**Kick-off: self-driving flat-deck carrier with lidar**

Horticultural colleges and growers' robotics clubs want a four-wheel robot that carries crates through a greenhouse and that students can program and repair. They have hand tools and plain machines. We plan 60 a year.

**Use**
- Carry 70 kg on a flat deck no higher than 500 mm.
- Drive straight, sideways and round on the spot, at 0.7 m/s or more.
- Fit a 700 mm aisle with the wheels in any position. Length at most 1,000 mm; height at most 700 mm, to pass under benches.
- Keep 150 mm clear under the laden body. Wheels and their supports may hang lower.
- Climb a 1 in 10 ramp and a 10 mm sill fully laden. Keep all four wheels on the floor with one on a 10 mm board.
- Stop within 0.25 m from full speed on the level, laden, also when power fails, and hold on the ramp.
- Weigh at most 80 kg empty, so that four people can lift it.

**Surroundings**
- Spray, dust and wet soil: IP54.
- People will grab it: 150 N backwards on the lidar, 300 N on the stop button.

**Given parts**
- Battery: 36 V, 26 Ah, 400 × 140 × 65 mm, 6 kg, two M5 threads in one end. It must come out with the deck still loaded.
- Lidar: 84 mm diameter, 71 mm high, four M4 threads on a 50 mm square. It must keep its aim when the top has been off.

**Service**
- A wheel comes off with hand tools, without opening the body.

**Making and cost**
- We are a sheet-metal and machining shop with one welder. There is no money for moulds.
- Aim for 10,000 euro a robot in made and bought pieces.

**Design reasoning**

**What one wheel has to do**

I allow 65 kg for the robot. With 70 kg on deck that is 135 kg, or 331 N a wheel when the load is centred. On the 1 in 10 ramp the slope takes 132 N, and I allow 3% rolling drag, 40 N more. Shared by four wheels on a 105 mm radius, that is 4.5 N·m each. The sill is harder: a wheel that lifts itself over 10 mm has its load 44.7 mm behind the edge, so it needs 331 × 0.0447 = 14.8 N·m for a moment. As a rough handling case I also let each wheel take a side force equal to its own load.

**Going sideways**

Skid steering can't go sideways. Roller wheels can, but their small rollers would meet wet soil and the sill. Two steered drive wheels with two castors would be cheaper, but each drive then needs 9 N·m on the ramp, and the castors must be pushed over the sill. So all four wheels steer and drive. Wheelbase is 510 mm and track 380 mm. A turn on the spot sets the wheels at 53°, crabbing at 90°, and the ±120° range leaves 30° for corrections while crabbing.

The steering axis runs through the tyre's middle, so driving forces don't twist the steering. Turning a standing wheel only scrubs the tyre: 0.8 × 331 N × about 13 mm is 3.4 N·m. A 1.27 N·m servo through a 10:1 right-angle reducer gives about 12 N·m. The reducer is hollow, so the wheel's cable rises along the axis and twists in a loose loop; no slip ring is needed. A disc on the shaft meets a screw at ±125°.

**The wheel and its leg**

A gearmotor beside the wheel would widen the swinging leg. I put a direct-drive motor inside the rim: 6.5 N·m rated, 20 N·m peak, at 73 rpm. It comes as a bare kit, so we make rim, covers, carrier and axle, and a workshop can open it again. An 8 N·m spring-applied brake sits under the deeper inner cover.

One leg inboard of each wheel leaves the outer side free. The post is 6061, 40 × 22 mm. At its weakest section, the cable hole near the top, the side force and the offset wheel load give 91 N·m on 2,220 mm³, or 41 MPa. The joint above works harder: 97 N·m over an 11 mm lever puts 4.4 kN on each of two M8 screws, or 6.6 kN with a crate in a corner. Whether their preload keeps the joint shut has to be worked out.

Two 32005 taper bearings carry the steering shaft. The side force makes 331 × 0.293 = 97 N·m there. With load centres roughly 40 mm apart that is 2.4 kN a bearing, far below its static rating of about 32 kN. The reducer's output floats on a key and sees only torque. The shaft is 42CrMo4, 25 mm outside and 12 mm inside, at 61 MPa at the foot of the lower bearing.

**Four wheels on an uneven floor**

A rigid frame would lift a wheel when another stands on a board. Trailing arms would tilt the steering axis as they move. I let each steering unit slide vertically on two 16 mm rods, with 4 mm down and 20 mm up. The cost aim decides the guides: wrapped bushes on ground rods, not ball guides. The bushes stand 112 mm apart. Under the side force the lower pair takes 1.2 kN, or 2.5 MPa each.

Eight springs of 8.6 N/mm carry the body, and 70 kg more sinks it 687 / 68.8 = 10 mm. A 10 mm board under one wheel moves each slide by about a quarter of that, 2.5 mm, which is within the 4 mm of droop of an empty robot.

**A frame that keeps the rods parallel**

A welded tube frame would need machining after welding. Instead, two 6 mm 6061 plates hold the eight rods in seats milled in one set-up each, and four folded posts join the plates. The springs push up on the top plate, so the floor carries only the share of the payload that the posts pass down.

The skin carries no payload. At 60 a year without moulds it is 2 mm 5052 sheet: laser cut, rolled round the corners, welded at one seam and powder coated. The deck is 3 mm sheet with six rubber pads. Six folded stops, 25 mm high, are welded on round the place of a 600 × 400 mm crate, so that such a crate can't stand over one end. Brackets, tray and hatch are cut and folded; steering housings and legs are milled; hub pieces are turned. Small housings and lenses are printed.

**Battery below, lidar ahead**

The pack lies in a drained belly tray and slides out backwards between two runners, through a hatch with four screws. Two more screws hold its handle. The deck stays loaded.

A lidar on a mast amidships would take deck space. I place it just ahead of the deck, on an 81 mm folded steel bracket. Two dowels in the top plate, 130 mm apart, locate the bracket through clearance holes in the deck. Their 0.1 mm of play is worth 0.04°.

**Power, stopping and wires**

The pack feeds a 40 A fuse and a main contactor. A second contactor feeds servos and wheel drivers. Stop button and safety edge sit in that contactor's circuit, so drives die and brakes close while the computer stays on. Each wheel's cable plugs into its axle and rises beside the leg. Computer, lidar box, converters, drivers and contactors are bought.

**Building it**

Hub motors and steering units are built on the bench. Electrics, posts and rods go on the floor plate; steering units, springs and top plate follow, then tray, legs and wheels. The shell is lowered over all this, the pack slides in, and deck and lidar close it. To change a wheel, jack the robot, unscrew the plug and one M16 nut, and draw the wheel outward.

**Check against the brief**

- Payload 70 kg: met by the sums for evenly filled crates from 400 × 300 to 600 × 400 mm; the brief names no size, so the buyer has to confirm these. Without the deck's stops all of it could stand on the two rear pads, 69 mm behind the rear axles, and sink the rear by 23 mm, on to the spring stops at 20. The common weight would lie only 255 − 70 × 324 / 135 = 87 mm ahead of the rear axles, so the front would lift at 0.43 × 87 / 190 = 0.20 g, and the two rear motors at their 20 N·m peak can make 0.29 g. Between the deck's stops even a 400 × 300 mm crate with all 70 kg keeps its centre within 176 mm of the robot's middle lengthways and 53 mm sideways. With both offsets at once, which is more than such a crate can reach, the springs in that corner sink by 19.7 of 20 mm, the wheel carries 498 N and its leg takes 62 MPa, against about 240 at yield. A crate pushed into the corner really sinks them by about 18 mm, but springs 10% too soft would use up the rest, so rate and travel have to be reworked. The robot then tips at 0.43 × (255 − 91) / 190 = 0.37 g lengthways and 0.43 × (190 − 27) / 190 = 0.37 g sideways, of which the body's lean on its springs takes about 0.06 g. Brakes make 0.23 g, and the motors are held to the same. That goes for the ramp too, where only the force at the wheels shifts weight between them. One wheel can lift sooner: the one diagonally across from the loaded corner carries only 2 × 331 − 498 = 164 N, and is off the floor by 0.43 × 164 / 331 = 0.21 g sideways, while the other three still stand. A smaller load of 70 kg has to stand in the middle, but nothing holds it there: the buyer has to say whether more stops are needed. Plate and deck deflection to be tested, and tipping with the tallest load.
- Deck height: met, 454 mm over the pads and 477 mm over the load stops.
- Straight, sideways, on the spot: met as drawn, though the rear legs' cable collars pass the battery tray by only 2 mm; folding tolerance and the leg's bending must be checked against that gap. Speed: met by the drive rating, 0.81 m/s.
- Aisle: met, 590 mm with wheels at 90°. Length: met, 860 mm from lidar to cover knobs. Height: met, 604 mm.
- Clearance: met, about 177 mm under the tray's rear screws with the rear springs on their stops.
- Ramp: met, 4.5 of 6.5 N·m. Sill: 14.8 of 20 N·m with the load in the middle, if a wet edge gives enough grip: 44.7 / 95 = 0.47 without a push from the other wheels. With the small crate in a corner a wheel needs 498 × 0.0447 = 22.2 N·m, but the other two push with 76 N each, 95 mm above the edge, which takes 7.2 off and leaves 15; to be tested. Board: the travel is enough with the weight centred; to be tested empty and with the load at one end.
- Stopping: four brakes give 305 N, so 0.14 m plus their reaction time. When a load in a corner lets one wheel lift, the other three give 229 N, so 0.19 m plus that time; both to be tested. The second leaves (0.25 − 0.19) / 0.81 = 0.07 s for contactor, driver and brake; if they need more, top speed must come down toward 0.7 m/s. Holding on the ramp: met, 305 N against 132 N.
- Mass: estimated at 65 kg, to be weighed.
- IP54: to be tested. The tray is open to water; the pack in it is sealed.
- Lidar push: about 0.5 kN on each of four M4 screws; bracket to be tested. Stop button: its pocket's rim bears on the shell; to be tested.
- Battery exchange, wheel change: met, by the steps above. Lidar aim: within 0.04° in plan; its tilt after the deck has been off is still to be measured.
- Programming and repair by students: not shown; both need a trial with their tools.
- Cost: not costed, and the laser scanners named below come on top; all pieces must be priced before release. Sheet metal without moulds, plain bushes and bare motor kits serve it.

These weak spots stay open. The lidar stands 64 mm ahead of the bumper, and a load taller than about 100 mm hides the rear from it. The safety edge covers only the front, its corners and a short piece of each flank, and is 15 mm deep, so lidar and camera must slow the robot to 0.1 m/s near anything ahead. Protection of people on every side is therefore missed: before release the robot still needs safety laser scanners that watch whichever way it drives or turns, and open the drives' contactor before lidar, body or wheels touch anyone. Their place and reach have to be worked out so that it still passes the 700 mm aisle and reaches its charging dock, and they will take a good part of the cost aim. The model does not yet have these scanners. Crates over 600 × 400 mm don't fit between the deck's stops. Only bush friction damps the springs. The steering servos have no brake. Laden runs over the sill and power cuts at full speed must show whether dampers or servo brakes have to be added. I estimate that the laden robot tips sideways at about 0.43 g with the load in the middle, and sooner with the load off it. So the controller holds the motors to 8 N·m a wheel, starting and braking; only wheels that a sill has stopped get more. The hub's boss stands 6 mm proud of the tyre and will take scrapes.

design.py (build123d, millimetres) builds the pieces and their assembly, and ends with product, the parts list, where each made piece names the folder of its shop programs. Its other words: bodies: what moves as one, the first standing still; joins: how the copies of a body hold; joints: a tree, each at 0 in the pose drawn; stops: copies that meet at the end of a range; couples: gears, screws, belts and cables; rolls: how it runs on the floor; springs: their two ends; cables: drawn only; order: each copy with the way it comes from, and how far; show: about six seconds of the product at work; along: threaded on before the wire is fixed; carries: the load of its use; yearly: how many are made in a year; spec: the ratings, loads, sizes and flows of such a product; drives: what moves each axis; tools: tool points with their payload. Part 1 of 4:

FILE: design.py
"""Autonomous flat-deck carrier on four sprung, steered hub-motor wheels. The front is +x."""

import math

from build123d import *


# ---------------------------------------------------------------- layout
WHEELBASE, TRACK, TYRE_D = 510, 380, 210
AXLE_Z = TYRE_D / 2
STEER, STEER_STOP = 120, 125  # working range and hard stop, each way
BUMP, DROOP = 20, 4  # spring travel up and down from where the empty robot stands
RATIO = 10  # steering reducer
CORNERS = {"front left": (1, 1), "front right": (1, -1), "rear left": (-1, 1), "rear right": (-1, -1)}
AXES = [(sx * WHEELBASE / 2, sy * TRACK / 2) for sx, sy in CORNERS.values()]

# ---------------------------------------------------------------- fasteners
CLEAR = {2: 2.2, 3: 3.4, 4: 4.5, 5: 5.5, 6: 6.6, 8: 9}
PITCH = {2: 0.4, 3: 0.5, 4: 0.7, 5: 0.8, 6: 1, 8: 1.25}
CAP_HEAD = {2: (3.8, 1.5), 3: (5.5, 2.5), 4: (7, 3), 5: (8.5, 4)}  # ISO 4762: diameter, key
BUTTON_HEAD = {3: (5.7, 1.65, 2), 4: (7.6, 2.2, 2.5), 5: (9.5, 2.75, 3)}  # ISO 7380: diameter, height, key
SUNK_KEY = {4: 2.5, 6: 4, 8: 5}  # ISO 10642
SUNK = 2.24  # ISO 10642: head diameter over thread diameter
CLINCH = {3: (4.2, 6.3, 1.5), 4: (5.4, 7.9, 2)}  # hole, body diameter, body height
SHEET = 2  # the usual aluminium sheet; folds have an inside radius of one thickness
LEAD_IN = 0.5
EDGE_BREAK = 0.3  # on the open edges of shell, deck and tray, which are too large to tumble
SLIP = 0.05  # play of a pilot, off the shaft
SEAT_G6 = 0.02  # a ground seat for a sliding ring lies so far under its bore
FOAM, FOAM_GAP = 3, 2  # the foam seals of floor and panel, free and squeezed

# ---------------------------------------------------------------- shell and deck
LENGTH, WIDTH, CORNER = 750, 516, 70
SHELL_Z, DECK_TOP, DECK_T = 252, 452, 3
DECK_Z, DECK_GAP = DECK_TOP - DECK_T, 1
LEDGE_W, DECK_SEAL, DECK_SEAL_GAP = 7, (5, 5), 3.5  # the deck presses a foam strip (width, free height) down on a ledge in the shell
SHELL_H = DECK_TOP - SHELL_Z
WALL_X, WALL_Y = LENGTH / 2 - SHEET, WIDTH / 2 - SHEET  # the shell's inner faces
PAD, PAD_T, PAD_X, PAD_PITCH, PAD_Y = 85, 2, -23, 301, 168
PADS = [(PAD_X + i * PAD_PITCH, s * PAD_Y) for i in (-1, 0, 1) for s in (1, -1)]
PAD_HOLE, PAD_PLUG = 10, 10.6  # a plug of the same rubber hides the deck screw in each pad
CRATE, CRATE_PLAY, CURB_L, CURB_H, CURB_FOOT = (600, 400), 3, 60, 25, 20  # load stops keep the largest crate over the pads' middle
CURBS = [*[Pos(PAD_X + s * (CRATE[0] / 2 + CRATE_PLAY), 0) * Rot(0, 0, 90 - 90 * s) for s in (1, -1)],
         *[Pos(PAD_X + sx * PAD_PITCH / 2, sy * (CRATE[1] / 2 + CRATE_PLAY)) * Rot(0, 0, 90 * sy) for sx, sy in CORNERS.values()]]
TAB_W, TAB_H, TAB_T, TAB_FOOT, TAB_HOLE = 40, 30, 3, 26, 16  # the robot is lifted by its shell
TAB_SIDE_X, TAB_END_Y = 140, 130
TABS = [*[Pos(sx * TAB_SIDE_X, sy * WALL_Y) * Rot(0, 0, -90 * sy) for sx, sy in CORNERS.values()],
        Pos(WALL_X, -TAB_END_Y) * Rot(0, 0, 180), Pos(-WALL_X, TAB_END_Y)]
LIGHT_Z, LIGHT_H, LIGHT_ARC, LIGHT_PROUD, LIGHT_RIM = 339, 13, 80, 3, 4
LIGHTS = [Pos(LENGTH / 2 - CORNER, s * (WIDTH / 2 - CORNER), LIGHT_Z) * Rot(0, 0, 45 * s) for s in (1, -1)]
BUMPER_X, BUMPER_Z, BUMPER_H, BUMPER_PROUD, RAIL_H = 250, 261, 17, 15, 11
RAIL_SIDE_X, RAIL_FRONT_Y = 272, 120
BUMPER_LEAD, BUMPER_LEAD_HOLE, BOOT_D, BOOT_L = (358, 80), 8, 5, 4  # its lead comes in through a boot, and up through the floor

# ---------------------------------------------------------------- rear controls
PANEL_Z, PANEL_W, PANEL_H, PANEL_T = 376, 200, 104, 3
PANEL_OPEN = (146, 62)
PANEL_SCREWS = [(sx * 80, sy * 34) for sx, sy in CORNERS.values()]
BOX_W, BOX_H, BOX_D, BOX_FLOOR, BOX_WALL = 176, 88, 12, 9, 3  # the grey frame and its sunk face
SCREEN = (58, 44)  # 2.8 inch
START_AT, START_HOLE, START_TRAVEL = (57, -10), 16.2, 1.5
MAIN_AT, MAIN_HOLE = (-57, 0), 20.2
LID_W, LID_H, LID_D, LID_WALL, LID_CORNER = 160, 72, 15, 2, 9
HINGE_X, HINGE_Y, HINGE_UP, HINGE_R, KNUCKLE_W, LUG_W, PIN_D, PIN_L = 55, 42, 3.5, 3, 8, 4.7, 2, 18
LID_REST = (DECK_TOP - EDGE_BREAK - PANEL_Z - HINGE_Y, PANEL_T + BOX_D + HINGE_UP)  # from the hinge to the shell's top edge, which the open cover leans on
LID_OPEN = round(270 - math.degrees(math.atan2(*LID_REST) + math.asin((LID_D - HINGE_UP) / math.hypot(*LID_REST))), 1)
PANEL_SEAL = (3.5, 3.5)  # groove in the frame's back: its middle from the opening, its width
ANTENNA, ANTENNAS_AT = (25, 7, 0.5), [(55, 12), (55, 22)]  # behind the plastic frame, where radio leaves the metal shell
CATCH_AT, CATCH_R, CATCH_T, KNOB_PIN = [(s * 60, -41) for s in (1, -1)], 5.5, 6, 3  # each knob's pin is the keeper of a magnet
STOP_Y, STOP_Z, POCKET_W, POCKET_H, POCKET_RIM, POCKET_WALL, POCKET_FLOOR, POCKET_DEEP = -146, 326, 63, 53, 2.5, 2.5, 4, 29  # the head stands 8 over the rim, and latches in 5
STOP_HOLE = 22.3
SOCKET_Z, SOCKET_HOLE, SOCKET_NOTCH = 281, 20.2, (26, 27)  # GX20
SOCKET_SEAL, SOCKET_SEAT = (20, 24, 1), 0.8  # rubber washer under its flange, and its squeezed thickness
WELL_L, WELL_DROP, WELL_WALL = 36, 6, 6  # closes the floor under the socket
WELL_DRAIN = (WELL_L / 2, 9)  # the body's lowest point drains here, where the base plate roofs the hole against spray
NOTCH_W, NOTCH_TOP = 144, 272  # behind the hatch; the battery slides out here
HATCH_W, HATCH_TOP, HATCH_SCREW_Y, HATCH_SCREW_Z, HATCH_KNEE, HATCH_SLANT = 150, 308, 62, 284, 249, 30
SLANT_SCREW_Y, SLANT_SCREW_S, SLANT_TAB, SLANT_TAB_W = 86, 28, 24, 26  # s runs down the slant from its knee

# ---------------------------------------------------------------- lidar and front fittings
LIDAR_X, LIDAR_D, LIDAR_BANDS, LIDAR_HOLES = 412, 84, (17, 44, 8), 50  # base, window, cap
LIDAR_PLUG_Z, LIDAR_PLUG_L = 9, 32
MAST_X, MAST_T, MAST_H, MAST_W, MAST_FOOT_Y = 346, 3, 81, 90, 86  # the lidar bracket, from its heel
MAST_SOLE, MAST_TOE, MAST_TOP = 39, 22, (21, 110)
MAST_SCREWS = [(MAST_X + MAST_TOE / 2, s * y) for s in (1, -1) for y in (56, 74)]
MAST_PINS, MAST_PIN = [(MAST_X + MAST_TOE / 2, s * 65) for s in (1, -1)], (4, 12)  # dowels in the top frame keep the lidar's aim when the deck has been off
MAST_PIN_SEAT, MAST_PIN_HOLE = MAST_PIN[0] - 0.02, MAST_PIN[0] + 0.1
GROMMET_X, GROMMET_D, GROMMET_HOLE, LIDAR_CABLE = 325, 40, 30, 5.5
CAMERA_Z, CAMERA, CAMERA_HOLES, CAMERA_X = 375, (25, 90, 25), 45, LENGTH / 2 - 31
CAMERA_STAND_W, CAMERA_FOOT, CAMERA_SCREW = 64, 26, (16, 20)
PANE, PANE_LAP = (86, 22), 6
DOCK_Z, DOCK_Y, DOCK_BLOCK, DOCK_SCREW_Y, DOCK_BOSS = 305, 45, (124, 32, 4), 16, 18
CONTACT_D, CONTACT_T, CONTACT_STUD, CONTACT_WASHER, CONTACT_NUT = 24, 2, 19, (6.4, 18, 1.6), 5.2  # flush, for the dock's sprung pins

# ---------------------------------------------------------------- frame
PLATE_T, BASE_Z, TOP_GAP = 6, 274, LEDGE_W + 1
BASE_TOP, TOP_Z = BASE_Z + PLATE_T, DECK_Z - PLATE_T
FRAME_H = TOP_Z - BASE_TOP
BUSH_BORE, BUSH_PLAY = 16, 0.05  # a wrapped bush can't be reamed, so its play is ground off the rod
ROD_D, ROD_Y, ROD_SUNK, ROD_THREAD = BUSH_BORE - BUSH_PLAY, 48, 2, 21
ROD_L, ROD_SEAT = FRAME_H + 2 * ROD_SUNK, ROD_D + 0.02  # each end stands in a milled seat
RODS = [(x, y + s * ROD_Y) for x, y in AXES for s in (1, -1)]
POST_W, POST_FLANGE, POST_HOLE, POST_FOOT_Y, POST_HEAD_Y, POST_WINDOW = 180, 24, 14, 72, 45, (130, 130)
POST_X, POST_Y = 178, 247
POSTS = [Pos(POST_X, 0) * Rot(0, 0, 180), Pos(-POST_X, 0), Pos(0, POST_Y) * Rot(0, 0, -90), Pos(0, -POST_Y) * Rot(0, 0, 90)]
TOP_WINDOWS = [(0, 0, 290, 230), (0, -110, 130, 94), (238, 0, 100, 230), (-262, 0, 150, 230), *[(sx * 195, sy * TRACK / 2, 150, 46) for sx, sy in CORNERS.values()]]
TRAY_Z, TRAY_W, TRAY_FLANGE, TRAY_REAR = 202, 200, 22, 3 - LENGTH / 2
TRAY_SCREWS = [(x, s * 113) for x in (-340, -180, -60, 60, 180) for s in (1, -1)]
BATTERY = (400, 140, 65)
BATTERY_Z = TRAY_Z + SHEET
TRAY_FRONT = BATTERY[0] / 2 + 2 * SHEET + 1
TRAY_MOUTH, TRAY_END_W = TRAY_FRONT - 3 * SHEET, TRAY_W - 4 * SHEET - 2  # where its side walls end, and the width of its front wall
RUNNER_X, RUNNER_L, RUNNER_H, RUNNER_FOOT, RUNNER_FLARE, RUNNER_HOLE, BATTERY_PLAY = -65, 460, 20, 23, (25, 9), 14, 1  # the pack slides in between two runners
RUNNERS = [Pos(RUNNER_X, s * (BATTERY[1] / 2 + BATTERY_PLAY)) * Rot(0, 0, 90 - 90 * s) for s in (1, -1)]
RUNNER_HOLES = [(s * (RUNNER_L / 2 - 25), RUNNER_HOLE) for s in (1, -1)]
KEEPER, KEEPER_RAMP, KEEPERS_X = (60, 100, BASE_Z - BATTERY_Z - BATTERY[2] - BATTERY_PLAY), 30, (160, -160)  # and under two keepers
HANDLE_L, HANDLE_W, HANDLE_H, HANDLE_SLOT = 135, 110, 22, (28, 90)  # its handle reaches to the hatch, and is screwed to the tray there
HANDLE_HOLES, PACK_HOLES, PACK_THREAD = [(18 - HANDLE_L, s * 40) for s in (1, -1)], [(s * 40, 15) for s in (1, -1)], 10
DRAINS, DRAIN_D = [(0, s * 205) for s in (1, -1)], 3
LEAD_SLOT, NOSE_HOLE = 8, 64
FEED_AT, FEED_HOLE, FEED_PITCH, PLUG_Y = (-342, 84), 25, 8, 21  # the battery's two leads come up beside its way out

# ---------------------------------------------------------------- suspension and steering
RING_D, RING_T, RING_BORE = 24, 3, 15.4  # stretched on to the rod
SPRING_D, SPRING_WIRE, SPRING_COILS, SPRING_PRELOAD = 32, 3.5, 7.5, 4.7  # 8.6 N/mm: the eight carry the 33 kg body as drawn, and 70 kg more at half of BUMP
HOUSING_Z, HOUSING_TOP, NOSE_D = 258, 333, 58
EAR_Z = BASE_TOP + RING_T + DROOP
HOUSING_W, EAR_W, EAR_REACH = 62, 24, 64
BUSH_D, BUSH_L = 18, 15
TUBE_D, TUBE_L, TUBE_BORE, TUBE_COLLAR, TUBE_PRESS = 24, 128, 17, (31, 2), 0.04
TUBE_TOP, SPRING_Z = EAR_Z + TUBE_L, HOUSING_TOP + TUBE_COLLAR[1]
WIPER_D, WIPER_T, WIPER_BORE = 71, 1.5, 56.6  # keeps spray out round the housing's nose
GUIDE_FLANGE, GUIDE_BORE, GUIDE_NECK = 3, 16.5, 20
GUIDE_Z = TUBE_TOP + BUMP + RING_T
GUIDE_L, SPRING_L = TOP_Z - GUIDE_Z, GUIDE_Z - SPRING_Z
KING, KING_CUP, KING_RACE = (25, 47, 15), 11.5, (18.7, 22)  # 32005: bore, outside, width; the cup's width and its raceway's radii
KING_LOW, KING_GAP, KING_PRESS = 268, 20, 0.02  # back to back on two circlips; the lock nut takes up their play
KING_BACKS = (KING_LOW + KING[2], KING_LOW + KING[2] + KING_GAP)
KING_TOP = KING_BACKS[1] + KING[2]
KING_SEAL = (30, 47, 7)
CLIP_SLOT, CLIP_T, KING_CLIP = 1.85, 1.75, (49.5, 6.4, 4.4, 7.3)  # DIN 472, 47: groove, lug, width, gap
FLANGE, PILOT_D, PILOT_L, BOLT_CIRCLE = 60, 50, 3, 70  # the 60 mm servo flange
PILOT_ROOM = PILOT_D + 0.5  # the steering shaft centres the reducer, so the housing must not
FLANGE_HOLES = [(BOLT_CIRCLE / 2 * math.cos(math.radians(a)), BOLT_CIRCLE / 2 * math.sin(math.radians(a))) for a in (45, 135, 225, 315)]
REDUCER_H, REDUCER_NECK, SERVO_L, SERVO_SHAFT, SERVO_FLANGE_T, PLUG_L = 60, 70, 115, 14, 8, 10
REDUCER_TOP, SERVO_Z = HOUSING_TOP + REDUCER_H, HOUSING_TOP + REDUCER_H / 2
SERVO_POWER_Z, SERVO_CAN_Y = -38, 12
DISC_Z, DISC_T, DISC_HUB, DISC_LOBE, DISC_PLAY = REDUCER_TOP + 1, 4, 32, 50, 0.25
STOP_SCREW_R = 22
SHAFT_Z, SHAFT_FLANGE, SHAFT_FLANGE_T, SHAFT_SPIGOT, SHAFT_SPIGOT_L, SHAFT_BORE = 249, 54, 8, 20, 6, 12
SHAFT_BOLTS, JOURNAL_D, SHAFT_FLAT, SHAFT_TOP = 42, 22, 8, 401
MOTOR_CABLE, SHAFT_PLUG = 8, (13, 10)  # a silicone tube seals and grips the cable at the bore's foot: outside, length
LINER = (10, 10, 18, 1)  # a plastic bush lets it turn in the bore's mouth: bore, length, flange, its thickness
LOCK_PITCH, LOCK_THREAD_L, LOCK_RELIEF, LOCK_NUT = 1.5, 12, (22.6, 3.15), (38, 7.5, 10.5)  # M25 x 1.5; the nut's diameter, steel and whole height
OUTPUT_GAP = 2  # the reducer's hub floats on its key, so far above the shaft's shoulder
END_SLOT, END_CLIP = 1.3, (21, 4.2, 2.8, 3.6)  # DIN 471, 22: groove, lug, width, gap
KEY, KEY_DEPTH, KEY_Z = (32, 6), 3.5, 362  # DIN 6885

# ---------------------------------------------------------------- leg
ARM_T, ARM_D, ARM_END_W, ARM_POCKET = 12, 84, 54, 2
ARM_Z = SHAFT_Z - ARM_T
LEG_W, LEG_T, LEG_OFFSET, LEG_R = 40, 22, 42, 3
LEG_MID, LEG_TOP = LEG_OFFSET + LEG_T / 2, ARM_Z + ARM_POCKET - AXLE_Z
LEG_BOLT_X, LEG_THREAD, LEG_PORT, LEG_PORT_Z = 12, 20, 12, 222
SLOT_DEEP, SLOT_RISE = 8, 6  # takes the axle's flats
WASHER_D, WASHER_T, WASHER_TAB, WASHER_TAB_D = 30, 2.5, 22, 12  # the axle's washer, whose tab is screwed to the post
COLLAR_Z, COLLAR_REACH, COLLAR_DROP, COLLAR_HOLE, COLLAR_CABLE, COLLAR_SCREW = 203, 23, 24, 11, 15, (12, 15)

# ---------------------------------------------------------------- hub motor; z runs outward from the tyre's middle
TYRE_W, TYRE_SHOULDER, TYRE_STRETCH = 52, 24, 3
RIM_D, RIM_FACE_D, RIM_SEAT, RIM_W, RIM_LIP, RIM_CORE = 146, 129, 136, 48, 4, 40
RIM_BORE, RIM_STEP = 104, 101
COVER_D, COVER_T, DOME_D, DOME_Z, DOME_ROOM, DOME_WALL = 126, 3, 100, 29, 94, 3
COVER_BOLTS, COVER_SCREWS, COVER_CLOCK, COVER_THREAD = 112, 6, 25, 10
SPIGOT_Z, O_CORD, O_DEEP, O_SLOT, O_Z = 14.5, 1.5, 1.2, 2.15, 17.2
BOSS_D, BOSS_Z, INNER_DOME_Z = 32, 32, 40  # the inner dome is deeper, and holds the brake
OUTER, OUTER_Z, OUTER_HUB = (20, 37, 9), 13, 44  # 6904
WAVE, WAVE_T, WAVE_H = (20.3, 28), 0.3, 0.9  # preloads its sliding inner ring
INNER, INNER_Z, INNER_HUB, INNER_HUB_Z = (25, 42, 9), 24, 50, 19.5  # 6905; its hub is an octagon, which drives the brake's disc
HUB_CLIP, AXLE_CLIP = (44.5, 5.9, 4.1, 7.1), (23.9, 4.4, 3, 4.2)  # DIN 472, 42 and DIN 471, 25: the 6905 holds the wheel both ways
HUB_SEAL, RING_PRESS = (25, 37, 5), 0.03  # N7; the turning outer rings go in with retaining compound, and are still tight at 80 C
BRAKE_D, BRAKE_BORE, BRAKE_Z, BRAKE_L, BRAKE_NECK, BRAKE_FLANGE = 90, 56, 20, 16, 61, 3.5
BRAKE_DISC, BRAKE_DISC_Z, BRAKE_BOLTS, BRAKE_LEAD_HOLE = (83, 2.5), 31.5, 40, 5
SENSOR_ROOM, SENSOR_Z, MAGNET = 31, 27, (6, 3)
STACK, SLOTS, POLES, STATOR_D, STATOR_BORE, AIR_GAP, MAGNET_T, COIL_Z = 28, 27, 30, 92, 56, 0.5, 2.7, 19
CARRIER_Z, CARRIER_CUP, CARRIER_WEB_Z = (-15, 3), 48, -2.5
AXLE_END, AXLE_NOSE, AXLE_THREAD, AXLE_PITCH, AXLE_JOURNAL, AXLE_FLATS = -88, 22.5, 16, 1.5, 17, 21  # its nut is tightened to 60 N m
AXLE_RELIEF, AXLE_COLLAR, AXLE_WAIST, AXLE_SEAT, AXLE_PRESS = (13.6, 3.15), 29, 24.5, 25, 0.05  # the carrier's seat is knurled, and drawn plain
AXLE_BORE, AXLE_VENT, AXLE_PORT, AXLE_PORT_Z, AXLE_BORE_Z = 10, 6, 8, 5, 9.5
LEAD_SLEEVE = (7.2, AXLE_PORT + 0.2, 8)
OUTLET_D, OUTLET_TAIL, OUTLET_COLLAR, OUTLET_THREAD = 14, 10, 3, 8  # the motor's socket in the axle's end passes nut, washer and post
ELBOW_D, ELBOW_L, ELBOW_Z, ELBOW_RISE = 18, 23, 16, 24  # its angled plug
AXLE_SHOULDER, AXLE_NECK = -LEG_OFFSET - SLOT_DEEP, -LEG_OFFSET - LEG_T + 1
BOARD_T = 1.6
HALL_R, HALL_ARC, HALL_WIRE_R, HALL_WIRE_AT = (24.5, 46), 94, 27.5, 72
HALL, HALL_LEG_R, HALL_AT = (1.5, 4, 3), 44.5, [90 + k * 3 * 360 / SLOTS for k in (-1, 0, 1)]  # the sensors face the magnets from every third slot's mouth
INSULATOR_R, INSULATOR_T = (30, 43), 0.5  # between the windings and the Hall board
ENCODER_D, ENCODER_HOLES = 19, [(0, s * 6.5) for s in (1, -1)]  # passes the outer bearing

# ---------------------------------------------------------------- electrics
FOOT_T = 3  # the flange of each bought unit
DRIVER, DRIVER_X = (96, 150, 31), 240
DRIVER_HOLES = [(sx * 35, sy * 69) for sx, sy in CORNERS.values()]
DRIVER_MOTOR_Y, DRIVER_CAN, DRIVER_POWER_Z = 42, (-30, 18), 22
DRIVERS = [Pos(DRIVER_X, 0), Pos(-DRIVER_X, 0) * Rot(0, 0, 180)]
MODULE, MODULE_HOLES = (24, 56, 22), 68  # the case of the fuse holder, the charging block and both relays
FUSE_AT, CHARGE_AT, EDGE_AT, PRECHARGE_AT = (-312, 79), (-322, -198), (312, 86), (-206, -118)
SUPPLY_AT, SUPPLY, SUPPLY_HOLES = (-312, -56), (36, 84, 24), 98
CONTACTOR_AT, CONTACTOR, CONTACTOR_HOLES = (-105, -130), (44, 50), 58
MAIN_CONTACTOR = Pos(-345, 19, BASE_TOP) * Rot(0, 0, -90)  # under the main switch, which works its coil
BLOCK_AT, BLOCK, BLOCK_HOLES = (0, -124), (80, 44, 28), 94  # beside the shelf, under a window of the top frame
CONVERTERS_AT, CONVERTER, CONVERTER_HOLES = [(-86, 58), (86, 58)], (60, 56, 26), 72
CHOPPER_AT, CHOPPER, CHOPPER_HOLES = (90, -58), (70, 36, 20), 82
IMU_AT, IMU, IMU_HOLES = (-86, -58), (40, 36, 18), 52
LINK_AT, LINK, LINK_HOLES = (GROMMET_X - 10, 0), (36, 56, 26), 68
SHELF, SHELF_LEG, SHELF_HOLES = (270, 190), 60, [(sx * 125, sy * 85) for sx, sy in CORNERS.values()]
SHELF_Z = BASE_TOP + SHELF_LEG
SHELF_TOP = SHELF_Z + SHEET
COMPUTER_X, COMPUTER, COMPUTER_PORT_Z = 52, (120, 150, 52), 22
COMPUTER_HOLES = [(sx * 45, sy * 82) for sx, sy in CORNERS.values()]
CONTROL_AT, CONTROL, CONTROL_LEG = (-82, 0), (76, 110), 8
CONTROL_HOLES = [(sx * (CONTROL[0] / 2 - 5), sy * (CONTROL[1] / 2 - 5)) for sx, sy in CORNERS.values()]
CONTROL_Z = SHELF_Z + CONTROL_LEG
CONTROL_PLUGS = {"display": (-31, 33), "start": (-31, 16), "charger": (-31, 0), "stop": (-31, -16), "coil": (-31, -33), "supply": (-16, 47), "bus": (0, 47), "left light": (15, 47),
                 "receiver": (-16, -47), "bumper": (0, -47), "right light": (15, -47), "computer": (31, 0), "precharge": (31, -15), "lidar": (31, -30)}
RECEIVER_AT, RECEIVER = (-80, -76), (40, 24, 12)

UP = (Align.CENTER, Align.CENTER, Align.MIN)
DOWN = (Align.CENTER, Align.CENTER, Align.MAX)


# ================================================================ sketch helpers
def corners(points, closed=True):
    """Lines and arcs, as (start, end) and (start, middle, end), along (u, v) points; a third number rounds that corner, or chamfers it if negative."""
    marks = []
    for k, p in enumerate(points):
        here = Vector(p[0], p[1])
        if len(p) < 3 or not closed and k in (0, len(points) - 1):
            marks.append([here])
            continue
        back, on = ((Vector(q[0], q[1]) - here).normalized() for q in (points[k - 1], points[(k + 1) % len(points)]))
        half = math.radians(back.get_angle(on)) / 2
        reach = p[2] / math.tan(half) if p[2] > 0 else -p[2]
        crown = [here + (back + on).normalized() * (p[2] / math.sin(half) - p[2])] if p[2] > 0 else []
        marks.append([here + back * reach, *crown, here + on * reach])
    runs = []
    for mark, following in zip(marks, marks[1:] + (marks[:1] if closed else [None])):
        runs += [tuple(mark)] * (len(mark) > 1)
        if following and (following[0] - mark[-1]).length > 1e-6:
            runs.append((mark[-1], following[0]))
    return runs


def outline(points, plane=Plane.XY):
    """A closed sketch through such points."""
    with BuildSketch(plane) as sketch:
        with BuildLine():
            for run in corners(points):
                ThreePointArc(*run) if len(run) == 3 else Line(*run)
        make_face()
    return sketch.sketch


def strip(points, thick, plane, radius=None):
    """The section of a folded sheet along its middle line."""
    radius, line, sides = radius or thick, [Vector(*p) for p in points], ([], [])
    for k, p in enumerate(line):
        ways = [(b - a).normalized() for a, b in zip(line[max(k - 1, 0):k + 1], line[max(k, 1):k + 2])]
        normal = (ways[0] + ways[-1]).normalized().rotate(Axis.Z, 90)
        shift = normal * (thick / 2 / normal.dot(ways[0].rotate(Axis.Z, 90)))
        turn = ways[0].cross(ways[-1]).Z
        for side, s in zip(sides, (1, -1)):
            q = p + shift * s
            side.append((q.X, q.Y, radius + thick * (turn * s < 0)) if abs(turn) > 1e-6 else (q.X, q.Y))
    return outline(sides[0] + sides[1][::-1], plane)


def sector(inner, outer, arc, plane=Plane.XY):
    """Part of a ring, about the sketch's x axis."""
    with BuildSketch(plane) as sketch:
        Circle(outer)
        Circle(inner, mode=Mode.SUBTRACT)
        Polygon((0, 0), *[polar(4 * outer, a) for a in (-arc / 2, 0, arc / 2)], align=None, mode=Mode.INTERSECT)
    return sketch.sketch


def plan(inset):
    """The body's outline from above, so far inside the shell's outer face."""
    with BuildSketch() as sketch:
        RectangleRounded(LENGTH - 2 * inset, WIDTH - 2 * inset, CORNER - inset)
    return sketch.sketch


def polar(radius, angle):
    return radius * math.cos(math.radians(angle)), radius * math.sin(math.radians(angle))


def circle_of(diameter, count, start=0):
    return [polar(diameter / 2, start + 360 * k / count) for k in range(count)]


def spots(places, *points):
    """Where points of a piece lie in plan, for each of its places."""
    return [tuple(round(v, 6) for v in (place * Pos(*p)).position)[:2] for place in places for p in points]


def pair(span, along="x"):
    return [(s * span / 2, 0) if along == "x" else (0, s * span / 2) for s in (1, -1)]


def rear(y, z):
    """On the shell's rear face, z outward and y up."""
    return Location(Plane((-LENGTH / 2, y, z), x_dir=(0, -1, 0), z_dir=(-1, 0, 0)))


def front(y, z):
    return Location(Plane((LENGTH / 2, y, z), x_dir=(0, 1, 0), z_dir=(1, 0, 0)))


def flank(side, x, z):
    return Location(Plane((x, side * WIDTH / 2, z), x_dir=(-side, 0, 0), z_dir=(0, side, 0)))


FLIP = Rot(180, 0, 0)
RAIL_SCREWS = [*[flank(s, RAIL_SIDE_X, BUMPER_Z) for s in (1, -1)], *[front(s * RAIL_FRONT_Y, BUMPER_Z) for s in (1, -1)]]
SLANT = Location(Plane((-(LENGTH + SHEET) / 2, 0, HATCH_KNEE), x_dir=(0, -1, 0), z_dir=(-math.cos(math.radians(HATCH_SLANT)), 0, -math.sin(math.radians(HATCH_SLANT)))))
SLANT_L = round((HATCH_KNEE - TRAY_Z - 2 * SHEET) / math.cos(math.radians(HATCH_SLANT)))
UNIT_SCREWS = [*spots(DRIVERS, *DRIVER_HOLES), *spots([Pos(*p) for p in (FUSE_AT, CHARGE_AT, EDGE_AT, PRECHARGE_AT)], *pair(MODULE_HOLES, "y")), *spots([Pos(*SUPPLY_AT)], *pair(SUPPLY_HOLES, "y")),
               *spots([Pos(*CONTACTOR_AT)], *pair(CONTACTOR_HOLES)), *spots([Pos(*BLOCK_AT)], *pair(BLOCK_HOLES)), *spots([Pos(*p) for p in CONVERTERS_AT], *pair(CONVERTER_HOLES)),
               *spots([Pos(*CHOPPER_AT)], *pair(CHOPPER_HOLES)), *spots([Pos(*IMU_AT)], *pair(IMU_HOLES)), *spots([Pos(*LINK_AT)], *pair(LINK_HOLES, "y")),
               *spots([MAIN_CONTACTOR], *pair(CONTACTOR_HOLES))]
RUNNER_SCREWS, HANDLE_SCREWS = spots(RUNNERS, *RUNNER_HOLES), spots([Pos(-BATTERY[0] / 2, 0)], *HANDLE_HOLES)
STAND_SCREWS = spots([Pos(CAMERA_X - SHEET + CAMERA_SCREW[0], 0)], *pair(2 * CAMERA_SCREW[1], "y"))
POST_FEET = spots(POSTS, *[(POST_HOLE, s * POST_FOOT_Y) for s in (1, -1)])
POST_HEADS = spots(POSTS, *[(POST_HOLE, s * POST_HEAD_Y) for s in (1, -1)])
TAB_SCREWS = spots(TABS, (TAB_HOLE, 0))
FLOOR_X = WALL_X - FOAM_GAP
BASE_TAPS = [*UNIT_SCREWS, *STAND_SCREWS, *POST_FEET, *TAB_SCREWS, *TRAY_SCREWS, *SHELF_HOLES]
TOP_TAPS = [*PADS, *MAST_SCREWS]


# ================================================================ shell and deck
def make_shell(edge_break=EDGE_BREAK):
    on = Pos(0, 0, -SHELL_Z)
    with BuildPart() as shell:
        with BuildSketch():
            add(plan(0))
            add(plan(SHEET), mode=Mode.SUBTRACT)
        extrude(amount=SHELL_H)
        if edge_break:
            chamfer(shell.edges().filter_by(Plane.XY), edge_break)
        with BuildSketch(Plane(on * rear(0, PANEL_Z))):
            RectangleRounded(*PANEL_OPEN, 4)
            with Locations(*PANEL_SCREWS, *[(s * HATCH_SCREW_Y, HATCH_SCREW_Z - PANEL_Z) for s in (1, -1)]):
                Circle(CLINCH[4][0] / 2)
            with Locations((-STOP_Y, STOP_Z - PANEL_Z)):
                RectangleRounded(POCKET_W + 0.6, POCKET_H + 0.6, 3)
            with Locations((-STOP_Y, SOCKET_Z - PANEL_Z)):
                Circle(SOCKET_HOLE / 2)
            with Locations((0, SHELL_Z - PANEL_Z)):
                RectangleRounded(NOTCH_W, 2 * (NOTCH_TOP - SHELL_Z), 3)
        extrude(amount=-SHEET, mode=Mode.SUBTRACT)
        with BuildSketch(Plane(on * front(0, CAMERA_Z))):  # camera window, contacts and bumper lead
            RectangleRounded(*PANE, 8)
            with Locations((0, DOCK_Z - CAMERA_Z)):
                with Locations(*pair(2 * DOCK_Y)):
                    Circle(DOCK_BOSS / 2 + 0.25)
                with Locations(*pair(2 * DOCK_SCREW_Y)):
                    Circle(CLINCH[4][0] / 2)
            with Locations((BUMPER_LEAD[1], BUMPER_Z - CAMERA_Z)):
                Circle(BOOT_D / 2 + 0.5)
        extrude(amount=-SHEET, mode=Mode.SUBTRACT)
        with Locations(*[on * place for place in RAIL_SCREWS]):
            Hole(CLINCH[3][0] / 2, SHEET)
        for place in LIGHTS:
            extrude(sector(CORNER - 2 * SHEET, CORNER + SHEET, LIGHT_ARC, Plane(on * place)), LIGHT_H / 2, both=True, mode=Mode.SUBTRACT)
        if edge_break:  # the camera's window and the lights' slots, which no flange covers
            window = shell.faces().sort_by(Axis.X)[-1].inner_wires().sort_by(SortBy.LENGTH)[-1]
            slots = [wire for face in shell.faces().filter_by(GeomType.CYLINDER) if face.inner_wires() and face.radius > CORNER - SHEET / 2 for wire in face.inner_wires()]
            chamfer([edge for wire in (window, *slots) for edge in wire.edges()], edge_break)
    return shell.part


def make_shell_tab():
    with BuildPart() as tab:
        extrude(strip([(TAB_T / 2, TAB_H), (TAB_T / 2, TAB_T / 2), (TAB_FOOT, TAB_T / 2)], TAB_T, Plane.XZ), TAB_W / 2, both=True)
        with Locations((TAB_HOLE, 0, TAB_T)):
            Hole(CLEAR[4] / 2, TAB_T)
    return tab.part


def make_shell_ledge():
    """A quarter of the ledge, about its middle plane."""
    with BuildPart() as ledge:
        with BuildSketch():
            add(plan(SHEET))
            add(plan(SHEET + LEDGE_W), mode=Mode.SUBTRACT)
            Rectangle(LENGTH, WIDTH, align=(Align.MIN, Align.MIN), mode=Mode.INTERSECT)
        extrude(amount=SHEET / 2, both=True)
    return ledge.part


def make_deck(edge_break=EDGE_BREAK):
    with BuildPart() as deck:
        with BuildSketch():
            add(plan(SHEET + DECK_GAP))
            with Locations((GROMMET_X, 0)):
                Circle(GROMMET_HOLE / 2, mode=Mode.SUBTRACT)
            with Locations(*MAST_SCREWS, *MAST_PINS):
                Circle(CLEAR[4] / 2, mode=Mode.SUBTRACT)
        extrude(amount=DECK_T)
        if edge_break:
            chamfer([edge for face in deck.faces().filter_by(Plane.XY) for edge in face.outer_wire().edges()], edge_break)
        with Locations(*[(x, y, DECK_T) for x, y in PADS]):
            CounterSinkHole(CLEAR[4] / 2, SUNK * 4 / 2, counter_sink_angle=90)
    return deck.part


def make_load_stop():
    """The face toward the crate is x = 0."""
    m = DECK_T / 2
    with BuildPart() as stop:
        extrude(strip([(m, CURB_H), (m, m), (CURB_FOOT, m)], DECK_T, Plane.XZ), CURB_L / 2, both=True)
        fillet(stop.edges().filter_by(Axis.X).group_by(Axis.Z)[-1], 8)
    return stop.part


def make_deck_gasket():
    """Foam under the deck's edge, drawn unsqueezed."""
    with BuildPart() as gasket:
        with BuildSketch():
            add(plan(SHEET + DECK_GAP))
            add(plan(SHEET + DECK_GAP + DECK_SEAL[0]), mode=Mode.SUBTRACT)
        extrude(amount=-DECK_SEAL[1])
    return gasket.part


def make_floor_gasket():
    """Foam round the base plate's edge, drawn unsqueezed."""
    with BuildPart() as gasket:
        with BuildSketch():
            add(plan(SHEET + FOAM_GAP - FOAM))
            add(plan(SHEET + FOAM_GAP), mode=Mode.SUBTRACT)
        extrude(amount=PLATE_T)
        with Locations((-FLOOR_X - FOAM / 2, STOP_Y, 0)):  # it dips under the charging socket
            Box(FOAM, SOCKET_NOTCH[1] + 2 * WELL_WALL, WELL_DROP + WELL_WALL, align=DOWN)
            with Locations((0, 0, -WELL_DROP)):
                Box(FOAM, SOCKET_NOTCH[1], WELL_DROP + PLATE_T, align=UP, mode=Mode.SUBTRACT)
    return gasket.part


def make_pad():
    with BuildPart() as pad:
        with BuildSketch():
            RectangleRounded(PAD, PAD, 2)
            Circle(PAD_HOLE / 2, mode=Mode.SUBTRACT)
        extrude(amount=PAD_T)
    return pad.part


def make_pad_plug():
    with BuildPart() as plug:
        Cylinder(PAD_PLUG / 2, PAD_T, align=UP)
    return plug.part


def make_light_lens():
    inside = CORNER - SHEET
    chord = 2 * math.floor(inside * math.sin(math.radians(LIGHT_ARC / 2)))
    with BuildPart() as lens:
        extrude(sector(inside - 1, CORNER + LIGHT_PROUD, LIGHT_ARC), LIGHT_H / 2 - 0.3, both=True)
        fillet([e for e in lens.edges().filter_by(GeomType.CIRCLE) if e.radius > CORNER], LIGHT_PROUD - 0.5)
        Box(4 * CORNER, chord, LIGHT_H, mode=Mode.INTERSECT)  # parallel ends pass the slot from inside
        extrude(sector(inside - 2, inside, LIGHT_ARC + 8), LIGHT_H / 2 + LIGHT_RIM, both=True)
    return lens.part


def make_led_strip():
    with BuildPart() as led:
        extrude(sector(CORNER - SHEET - 4, CORNER - SHEET - 2, LIGHT_ARC), 5, both=True)
    return led.part


def make_bumper_rail():
    x, y = (LENGTH + SHEET) / 2, (WIDTH + SHEET) / 2
    on = Pos(0, 0, -BUMPER_Z)
    with BuildPart() as rail:
        extrude(strip([(BUMPER_X + 5, y), (x, y), (x, -y), (BUMPER_X + 5, -y)], SHEET, Plane.XY, CORNER), RAIL_H / 2, both=True)
        with Locations(*[on * place for place in RAIL_SCREWS]):
            Hole(CLEAR[3] / 2, 2 * SHEET)
        with Locations(on * front(BUMPER_LEAD[1], BUMPER_Z)):
            Hole(BOOT_D / 2 + 0.5, 2 * SHEET)
    return rail.part


def make_safety_edge():
    h, r = BUMPER_H / 2, RAIL_H / 2
    cut = Plane((BUMPER_X, WIDTH / 2, 0), x_dir=(0, 1, 0), z_dir=(1, 0, 0))
    with BuildPart() as edge:
        with BuildLine() as path:
            FilletPolyline((BUMPER_X, WIDTH / 2), (LENGTH / 2, WIDTH / 2), (LENGTH / 2, -WIDTH / 2), (BUMPER_X, -WIDTH / 2), radius=CORNER)
        section = outline([(0, h), (0, r), (SHEET, r), (SHEET, 3.3), (4, 3.3), (4, -3.3), (SHEET, -3.3), (SHEET, -r), (0, -r), (0, -h),
                           (BUMPER_PROUD, -h, 7), (BUMPER_PROUD, h, 7)], cut)
        sweep(section, path.line)
        with Locations(front(BUMPER_LEAD[1], 0) * Pos(0, 0, -BOOT_L)):
            Cylinder(BOOT_D / 2, BOOT_L + 5, align=UP)
    return edge.part


# ================================================================ frame
def make_base_plate():
    with BuildPart() as plate:
        with BuildSketch():
            add(plan(SHEET + FOAM_GAP))
            with Locations(*AXES):
                Circle(NOSE_HOLE / 2, mode=Mode.SUBTRACT)
            with Locations(FEED_AT):
                Circle(FEED_HOLE / 2, mode=Mode.SUBTRACT)
            with Locations((-FLOOR_X, STOP_Y)):
                RectangleRounded(*SOCKET_NOTCH, 3, mode=Mode.SUBTRACT)
                SlotOverall(2 * WELL_L - 2, LEAD_SLOT, mode=Mode.SUBTRACT)  # for the charging socket and its lead
            with Locations(BUMPER_LEAD):
                Circle(BUMPER_LEAD_HOLE / 2, mode=Mode.SUBTRACT)
            with Locations(*DRAINS):
                Circle(DRAIN_D / 2, mode=Mode.SUBTRACT)
            with Locations(*BASE_TAPS):
                Circle(4 / 2, mode=Mode.SUBTRACT)
        extrude(amount=PLATE_T)
        with Locations(*[(x, y, PLATE_T) for x, y in RODS]):
            Hole(ROD_SEAT / 2, ROD_SUNK)
        with Locations(*[Pos(*p) * FLIP for p in RODS]):
            CounterSinkHole(CLEAR[6] / 2, SUNK * 6 / 2, counter_sink_angle=90)
    return plate.part


def make_socket_well():
    """From the base plate's rear edge, on its underside."""
    corner = (Align.MIN, Align.CENTER, Align.MAX)
    with BuildPart() as well:
        Box(WELL_L + WELL_WALL, SOCKET_NOTCH[1] + 2 * WELL_WALL, WELL_DROP + WELL_WALL, align=corner)
        fillet(well.edges().filter_by(Axis.Z).group_by(Axis.X)[-1], WELL_WALL)
        Box(WELL_L, SOCKET_NOTCH[1], WELL_DROP, align=corner, mode=Mode.SUBTRACT)
        with Locations(WELL_DRAIN):
            Hole(DRAIN_D / 2)
    return well.part


def make_top_frame():
    with BuildPart() as frame:
        with BuildSketch():
            add(plan(SHEET + TOP_GAP))
            for x, y, length, width in TOP_WINDOWS:
                with Locations((x, y)):
                    RectangleRounded(length, width, 20, mode=Mode.SUBTRACT)
            with Locations((GROMMET_X, 0)):
                Circle(GROMMET_D / 2 + 1, mode=Mode.SUBTRACT)
            with Locations(*TABS):
                RectangleRounded(2 * TAB_FOOT + 6, TAB_W + 6, 4, mode=Mode.SUBTRACT)  # the shell's tabs pass here
            with Locations((TOP_GAP - WALL_X, STOP_Y)):
                RectangleRounded(*SOCKET_NOTCH, 3, mode=Mode.SUBTRACT)  # and its charging socket
            with Locations(*TOP_TAPS):
                Circle(4 / 2, mode=Mode.SUBTRACT)
            with Locations(*MAST_PINS):
                Circle(MAST_PIN_SEAT / 2, mode=Mode.SUBTRACT)
        extrude(amount=PLATE_T)
        with Locations(*RODS):
            Hole(ROD_SEAT / 2, ROD_SUNK)
        for d, places in ((6, RODS), (4, POST_HEADS)):
            with Locations(*[(x, y, PLATE_T) for x, y in places]):
                CounterSinkHole(CLEAR[d] / 2, SUNK * d / 2, counter_sink_angle=90)
    return frame.part


def make_frame_post():
    m = SHEET / 2
    with BuildPart() as post:
        extrude(strip([(POST_FLANGE, m), (m, m), (m, FRAME_H - m), (POST_FLANGE, FRAME_H - m)], SHEET, Plane.XZ), POST_W / 2, both=True)
        with BuildSketch(Plane.YZ):
            with Locations((0, FRAME_H / 2 - 4)):
                RectangleRounded(*POST_WINDOW, 20)
        extrude(amount=SHEET, mode=Mode.SUBTRACT)
        for z, y, d in ((SHEET, POST_FOOT_Y, CLEAR[4]), (FRAME_H, POST_HEAD_Y, CLINCH[4][0]), (FRAME_H, POST_FOOT_Y, 9)):  # the last lets the driver through
            with Locations((POST_HOLE, y, z), (POST_HOLE, -y, z)):
                Hole(d / 2, SHEET)
    return post.part


def make_battery_tray():
    on, m, high, side = Pos(0, 0, -TRAY_Z), SHEET / 2, BASE_Z - TRAY_Z, TRAY_W / 2
    slant = on * SLANT * Pos(0, 0, -m)  # the face that the hatch lies on
    heel = (slant * Pos(0, -SLANT_L)).position
    knee = heel.Z + (heel.X - TRAY_REAR) / math.tan(math.radians(HATCH_SLANT))
    with BuildPart() as tray:
        section = [(-side - TRAY_FLANGE, high - m), (m - side, high - m), (m - side, m), (side - m, m), (side - m, high - m), (side + TRAY_FLANGE, high - m)]
        extrude(strip(section, SHEET, Plane.YZ.offset(TRAY_REAR)), TRAY_MOUTH - TRAY_REAR, dir=(1, 0, 0))
        extrude(outline([(TRAY_REAR, 0), (heel.X, 0), (heel.X, heel.Z), (TRAY_REAR, knee)], Plane.XZ), TRAY_W, both=True, mode=Mode.SUBTRACT)
        extrude(strip([(TRAY_MOUTH, m), (TRAY_FRONT - m, m), (TRAY_FRONT - m, high - 2)], SHEET, Plane.XZ), TRAY_END_W / 2, both=True)
        for s in (1, -1):  # tabs for the hatch, between reliefs
            with Locations(slant * Pos(s * side, -SLANT_SCREW_S)):
                Box(3 * SHEET, SLANT_TAB_W + 2 * SHEET, 2 * (2 * SHEET + 1), mode=Mode.SUBTRACT)
            tab = [(s * (side - m), -2 * SHEET - 1), (s * (side - m), -m), (s * (side - SLANT_TAB), -m)]
            extrude(strip(tab, SHEET, Plane(slant * Pos(0, -SLANT_SCREW_S) * Rot(90, 0, 0))), SLANT_TAB_W / 2, both=True)
            with Locations(slant * Pos(s * SLANT_SCREW_Y, -SLANT_SCREW_S)):
                Hole(CLINCH[4][0] / 2, SHEET)
        with Locations(*[(x, y, high) for x, y in TRAY_SCREWS], *[(x, y, SHEET) for x, y in RUNNER_SCREWS + HANDLE_SCREWS]):
            Hole(CLEAR[4] / 2, SHEET)
    return tray.part


def make_battery_runner():
    """The face toward the pack is y = 0; both ends flare away from it."""
    m, end, relief = SHEET / 2, RUNNER_L / 2, 2 * SHEET + 1
    flare, foot = (end + RUNNER_FLARE[0], m + RUNNER_FLARE[1]), end - 2 * relief
    with BuildPart() as runner:
        extrude(strip([(m, RUNNER_H), (m, m), (RUNNER_FOOT, m)], SHEET, Plane.YZ), foot, both=True)
        extrude(strip([(-flare[0], flare[1]), (-end, m), (end, m), flare], SHEET, Plane.XY.offset(relief)), RUNNER_H - relief, dir=(0, 0, 1))
        with Locations(*[(x, y, SHEET) for x, y in RUNNER_HOLES]):
            Hole(CLINCH[4][0] / 2, SHEET)
    return runner.part


def make_battery_keeper():
    """Its top is z = 0, and its ramp looks to the rear."""
    end, low = KEEPER[0] / 2, -KEEPER[2]
    with BuildPart() as keeper:
        extrude(outline([(-end, 0), (-end, -1), (KEEPER_RAMP - end, low), (end, low, -1), (end, 0)], Plane.XZ), KEEPER[1] / 2, both=True)
    return keeper.part


def make_battery_handle():
    """From the foot of the pack's rear end."""
    m = SHEET / 2
    with BuildPart() as handle:
        extrude(strip([(-m, HANDLE_H), (-m, m), (m - HANDLE_L, m), (m - HANDLE_L, HANDLE_H)], SHEET, Plane.XZ), HANDLE_W / 2, both=True)
        fillet(handle.edges().filter_by(Axis.X).group_by(Axis.Z)[-1], 5)
        with BuildSketch():
            with Locations((HANDLE_HOLES[0][0] + HANDLE_SLOT[0], 0)):
                SlotOverall(*HANDLE_SLOT[::-1], rotation=90)
            with Locations(*HANDLE_HOLES):
                Circle(CLINCH[4][0] / 2)
        extrude(amount=SHEET, mode=Mode.SUBTRACT)
        with Locations(*[Pos(0, y, z) * Rot(0, 90, 0) for y, z in PACK_HOLES]):
            Hole(CLEAR[5] / 2, SHEET)
    return handle.part


def make_hatch():
    slant = Pos(-SLANT.position) * SLANT
    toe = (slant * Pos(0, -SLANT_L)).position
    top = HATCH_TOP - HATCH_KNEE
    with BuildPart() as hatch:
        extrude(strip([(0, top), (0, 0), (toe.X, toe.Z)], SHEET, Plane.XZ), HATCH_W / 2, both=True)
        fillet(hatch.edges().filter_by(Axis.X).group_by(Axis.Z)[-1], 2)
        with BuildSketch(Plane(slant)):
            with Locations((0, -SLANT_L)):
                RectangleRounded(TRAY_W, SLANT_L - 4, 3, align=(Align.CENTER, Align.MIN))
        extrude(amount=SHEET / 2, both=True)
        with Locations(*[slant * Pos(s * SLANT_SCREW_Y, -SLANT_SCREW_S) for s in (1, -1)],
                       *[Pos(0, s * HATCH_SCREW_Y, HATCH_SCREW_Z - HATCH_KNEE) * Rot(0, 90, 0) for s in (1, -1)]):
            Hole(CLEAR[4] / 2, SHEET)
    return hatch.part


def make_shelf():
    with BuildPart() as shelf:
        with BuildSketch():
            RectangleRounded(*SHELF, 8)
            for places, d in ((SHELF_HOLES, CLEAR[4]), (spots([Pos(COMPUTER_X, 0)], *COMPUTER_HOLES), CLINCH[4][0]), (spots([Pos(*CONTROL_AT)], *CONTROL_HOLES), CLINCH[3][0])):
                with Locations(*places):
                    Circle(d / 2, mode=Mode.SUBTRACT)
        extrude(amount=SHEET)
    return shelf.part


# ================================================================ suspension
ROD_PROFILE = [(0, 0), (ROD_D / 2, 0, -LEAD_IN), (ROD_D / 2, ROD_L, -LEAD_IN), (0, ROD_L)]
GUIDE_PROFILE = [(GUIDE_BORE / 2, 0), (SPRING_D / 2, 0), (SPRING_D / 2, GUIDE_FLANGE), (GUIDE_NECK / 2, GUIDE_FLANGE), (GUIDE_NECK / 2, GUIDE_L, -0.3), (GUIDE_BORE / 2, GUIDE_L)]
TUBE_SEAT, TUBE_SEAT_L, BUSH_DEEP = TUBE_D + TUBE_PRESS, HOUSING_TOP - EAR_Z, BUSH_L + LEAD_IN

TUBE_PROFILE = [(BUSH_D / 2, 0, -LEAD_IN), (TUBE_SEAT / 2, 0, -LEAD_IN), (TUBE_SEAT / 2, TUBE_SEAT_L), (TUBE_COLLAR[0] / 2, TUBE_SEAT_L), (TUBE_COLLAR[0] / 2, SPRING_Z - EAR_Z),
                (TUBE_D / 2, SPRING_Z - EAR_Z), (TUBE_D / 2, TUBE_L, -LEAD_IN), (BUSH_D / 2, TUBE_L, -LEAD_IN), (BUSH_D / 2, TUBE_L - BUSH_DEEP), (TUBE_BORE / 2, TUBE_L - BUSH_DEEP),
                (TUBE_BORE / 2, BUSH_DEEP), (BUSH_D / 2, BUSH_DEEP)]
HOUSING_OUTLINE = [p for s in (1, -1) for p in ((s * HOUSING_W / 2, -s * HOUSING_W / 2, 12), (s * HOUSING_W / 2, s * HOUSING_W / 2, 12),
                                                (s * EAR_W / 2, s * EAR_REACH, 12), (-s * EAR_W / 2, s * EAR_REACH, 12))]
HOUSING_THREAD, KING_BORE, KING_BORE_L = 13, KING[1] - KING_PRESS, KING_BACKS[1] + KING_CUP + 1.5 - HOUSING_Z
KING_GROOVES = (KING_BACKS[0] - HOUSING_Z, KING_BACKS[1] - CLIP_SLOT - HOUSING_Z)


def make_guide_rod():
    with BuildPart() as rod:
        revolve(outline(ROD_PROFILE, Plane.XZ), Axis.Z)
        with Locations(Pos(0, 0, ROD_L), FLIP):
            Hole(6 / 2, ROD_THREAD)
    return rod.part


def make_guide_tube():
    with BuildPart() as guide:
        revolve(outline(TUBE_PROFILE, Plane.XZ), Axis.Z)
    return guide.part


def make_spring_guide():
    with BuildPart() as guide:
        revolve(outline(GUIDE_PROFILE, Plane.XZ), Axis.Z)
    return guide.part


def make_stop_ring():
    with BuildPart() as ring:
        Cylinder(RING_D / 2, RING_T, align=UP)
        Hole(RING_BORE / 2)
    return ring.part


def make_wiper():
    with BuildPart() as wiper:
        Cylinder(WIPER_D / 2, WIPER_T, align=UP)
        Hole(WIPER_BORE / 2)
    return wiper.part


def make_spring():
    with BuildPart() as spring:
        Cylinder(SPRING_D / 2, SPRING_L, align=UP)
        Hole(SPRING_D / 2 - SPRING_WIRE)
    return spring.part


def make_steering_housing():
    high, ear = HOUSING_TOP - HOUSING_Z, EAR_Z - HOUSING_Z
    with BuildPart() as housing:
        extrude(outline(HOUSING_OUTLINE, Plane.XY.offset(ear)), high - ear, dir=(0, 0, 1))
        Cylinder(NOSE_D / 2, ear, align=UP)
        bore = [(0, 0), (KING_BORE / 2, 0), (KING_BORE / 2, KING_BORE_L, -LEAD_IN), (PILOT_ROOM / 2, KING_BORE_L), (PILOT_ROOM / 2, high), (0, high)]
        revolve(outline(bore, Plane.XZ), Axis.Z, mode=Mode.SUBTRACT)
        with Locations((0, ROD_Y, high), (0, -ROD_Y, high)):
            Hole(TUBE_D / 2)
        mouths = [e for e in housing.edges().filter_by(GeomType.CIRCLE) if e.is_closed and round(e.center().Z) in (0, ear, high) and e.radius < NOSE_D / 2]
        chamfer(mouths, LEAD_IN)
        with Locations(*[(0, 0, z) for z in KING_GROOVES]):
            Cylinder(KING_CLIP[0] / 2, CLIP_SLOT, align=UP, mode=Mode.SUBTRACT)
        with Locations(*[(x, y, high) for x, y in FLANGE_HOLES]):
            Hole(5 / 2, HOUSING_THREAD)
    return housing.part


# ================================================================ steering
LOCK_Z, KING_SEAT = KING_TOP - SHAFT_Z, KING[0] - SEAT_G6
SHAFT_PROFILE = [(SHAFT_BORE / 2, -SHAFT_SPIGOT_L, -LEAD_IN), ((SHAFT_SPIGOT - SLIP) / 2, -SHAFT_SPIGOT_L, -LEAD_IN), ((SHAFT_SPIGOT - SLIP) / 2, 0),
                 (SHAFT_FLANGE / 2, 0, -LEAD_IN), (SHAFT_FLANGE / 2, SHAFT_FLANGE_T, -LEAD_IN), (KING_SEAL[0] / 2, SHAFT_FLANGE_T),
                 (KING_SEAL[0] / 2, KING_LOW - SHAFT_Z, -LEAD_IN), (KING_SEAT / 2, KING_LOW - SHAFT_Z), (KING_SEAT / 2, LOCK_Z), (KING[0] / 2, LOCK_Z), (KING[0] / 2, LOCK_Z + LOCK_THREAD_L, -1),
                 ((JOURNAL_D - SLIP) / 2, LOCK_Z + LOCK_THREAD_L), ((JOURNAL_D - SLIP) / 2, SHAFT_TOP - SHAFT_Z, -LEAD_IN), (SHAFT_BORE / 2, SHAFT_TOP - SHAFT_Z, -LEAD_IN)]
SHAFT_GROOVES = [(LOCK_RELIEF[0], LOCK_Z - 2, LOCK_RELIEF[1]), (END_CLIP[0], DISC_Z + DISC_T - SHAFT_Z, END_SLOT)]  # diameter, from, width
SHAFT_HOLES = circle_of(SHAFT_BOLTS, 4, 45)


def groove(d, start, width):
    return outline([(d / 2, start), (d / 2 + 5, start), (d / 2 + 5, start + width), (d / 2, start + width)], Plane.XZ)


def make_steering_shaft():
    with BuildPart() as shaft:
        revolve(outline(SHAFT_PROFILE, Plane.XZ), Axis.Z)
        for sizes in SHAFT_GROOVES:
            revolve(groove(*sizes), Axis.Z, mode=Mode.SUBTRACT)
        with BuildSketch(Plane.YZ.offset(JOURNAL_D / 2 - KEY_DEPTH)):
            with Locations((0, KEY_Z - SHAFT_Z)):
                SlotOverall(*KEY, rotation=90)
        extrude(amount=KEY_DEPTH, mode=Mode.SUBTRACT)
        with Locations(*[(s * (SHAFT_FLAT + JOURNAL_D / 2), 0, DISC_Z - SHAFT_Z) for s in (1, -1)]):  # two flats drive the limit disc
            Box(JOURNAL_D, JOURNAL_D, JOURNAL_D, align=UP, mode=Mode.SUBTRACT)
        with Locations(*[(x, y, SHAFT_FLANGE_T) for x, y in SHAFT_HOLES]):
            Hole(6 / 2, SHAFT_FLANGE_T)
    return shaft.part


def sleeve(bore, outside, length):
    return [(bore / 2, 0, -0.3), (outside / 2, 0, -0.3), (outside / 2, length, -0.3), (bore / 2, length, -0.3)]


def make_steering_cup():
    """Its back is z = 0."""
    with BuildPart() as cup:
        revolve(outline([(KING_RACE[0], 0), (KING[1] / 2, 0, 0.6), (KING[1] / 2, KING_CUP), (KING_RACE[1], KING_CUP)], Plane.XZ), Axis.Z)
    return cup.part


def make_steering_cone():
    """With its rollers and their cage as one ring"""
    small, large = KING_RACE[0] - 0.04, KING_RACE[1] - 0.04
    rollers = [(15, 0), (15, 1), (small + (large - small) / KING_CUP, 1), (large, KING_CUP), (21, 13), (18, 13), (18, KING[2])]
    with BuildPart() as cone:
        revolve(outline([(KING[0] / 2, 0, -0.3), *rollers, (KING[0] / 2, KING[2], 0.6)], Plane.XZ), Axis.Z)
    return cone.part


def make_cable_liner():
    with BuildPart() as liner:
        Cylinder(LINER[2] / 2, LINER[3], align=UP)
        Cylinder(SHAFT_BORE / 2, LINER[1] - LINER[3], align=DOWN)
        Hole(LINER[0] / 2)
    return liner.part


def make_limit_disc():
    lobe = 2 * (180 - STEER_STOP - math.degrees(math.asin(CAP_HEAD[5][0] / 2 / STOP_SCREW_R)))  # its flanks meet the stop screw's head
    with BuildPart() as disc:
        Cylinder(DISC_HUB / 2, DISC_T, align=UP)
        extrude(sector(JOURNAL_D / 2, DISC_LOBE / 2, lobe, Plane.XY.rotated((0, 0, 180))), DISC_T)
        with BuildSketch():
            Circle((JOURNAL_D + DISC_PLAY) / 2)
            Rectangle(2 * SHAFT_FLAT + DISC_PLAY, DISC_HUB, mode=Mode.INTERSECT)
        extrude(amount=DISC_T, mode=Mode.SUBTRACT)
    return disc.part


def make_reducer_case():
    mid, face = REDUCER_H / 2, Plane((-REDUCER_NECK, 0, REDUCER_H / 2), x_dir=(0, -1, 0), z_dir=(-1, 0, 0))
    with BuildPart() as case:
        with BuildSketch():
            RectangleRounded(HOUSING_W, HOUSING_W, 4)
        extrude(amount=REDUCER_H)
        with BuildSketch(face):
            RectangleRounded(FLANGE, FLANGE, 3)
        extrude(amount=HOUSING_W / 2 - REDUCER_NECK)
        Cylinder((PILOT_D - SLIP) / 2, PILOT_L, align=DOWN)
        Hole(34.2 / 2)
        with Locations((0, 0, mid - 2)):
            Cylinder(28, 18, mode=Mode.SUBTRACT)  # gear room
        with Locations(face):
            CounterBoreHole(28 / 2, PILOT_D / 2, PILOT_L + 0.5, 35)
            Hole(10.2 / 2, REDUCER_NECK - 25)
            with Locations(*FLANGE_HOLES):
                Hole(5 / 2, 11)
        with Locations(*FLANGE_HOLES):
            Hole(CLEAR[5] / 2)
        with Locations((STOP_SCREW_R, 0, REDUCER_H)):
            Hole(5 / 2, 11)
    return case.part
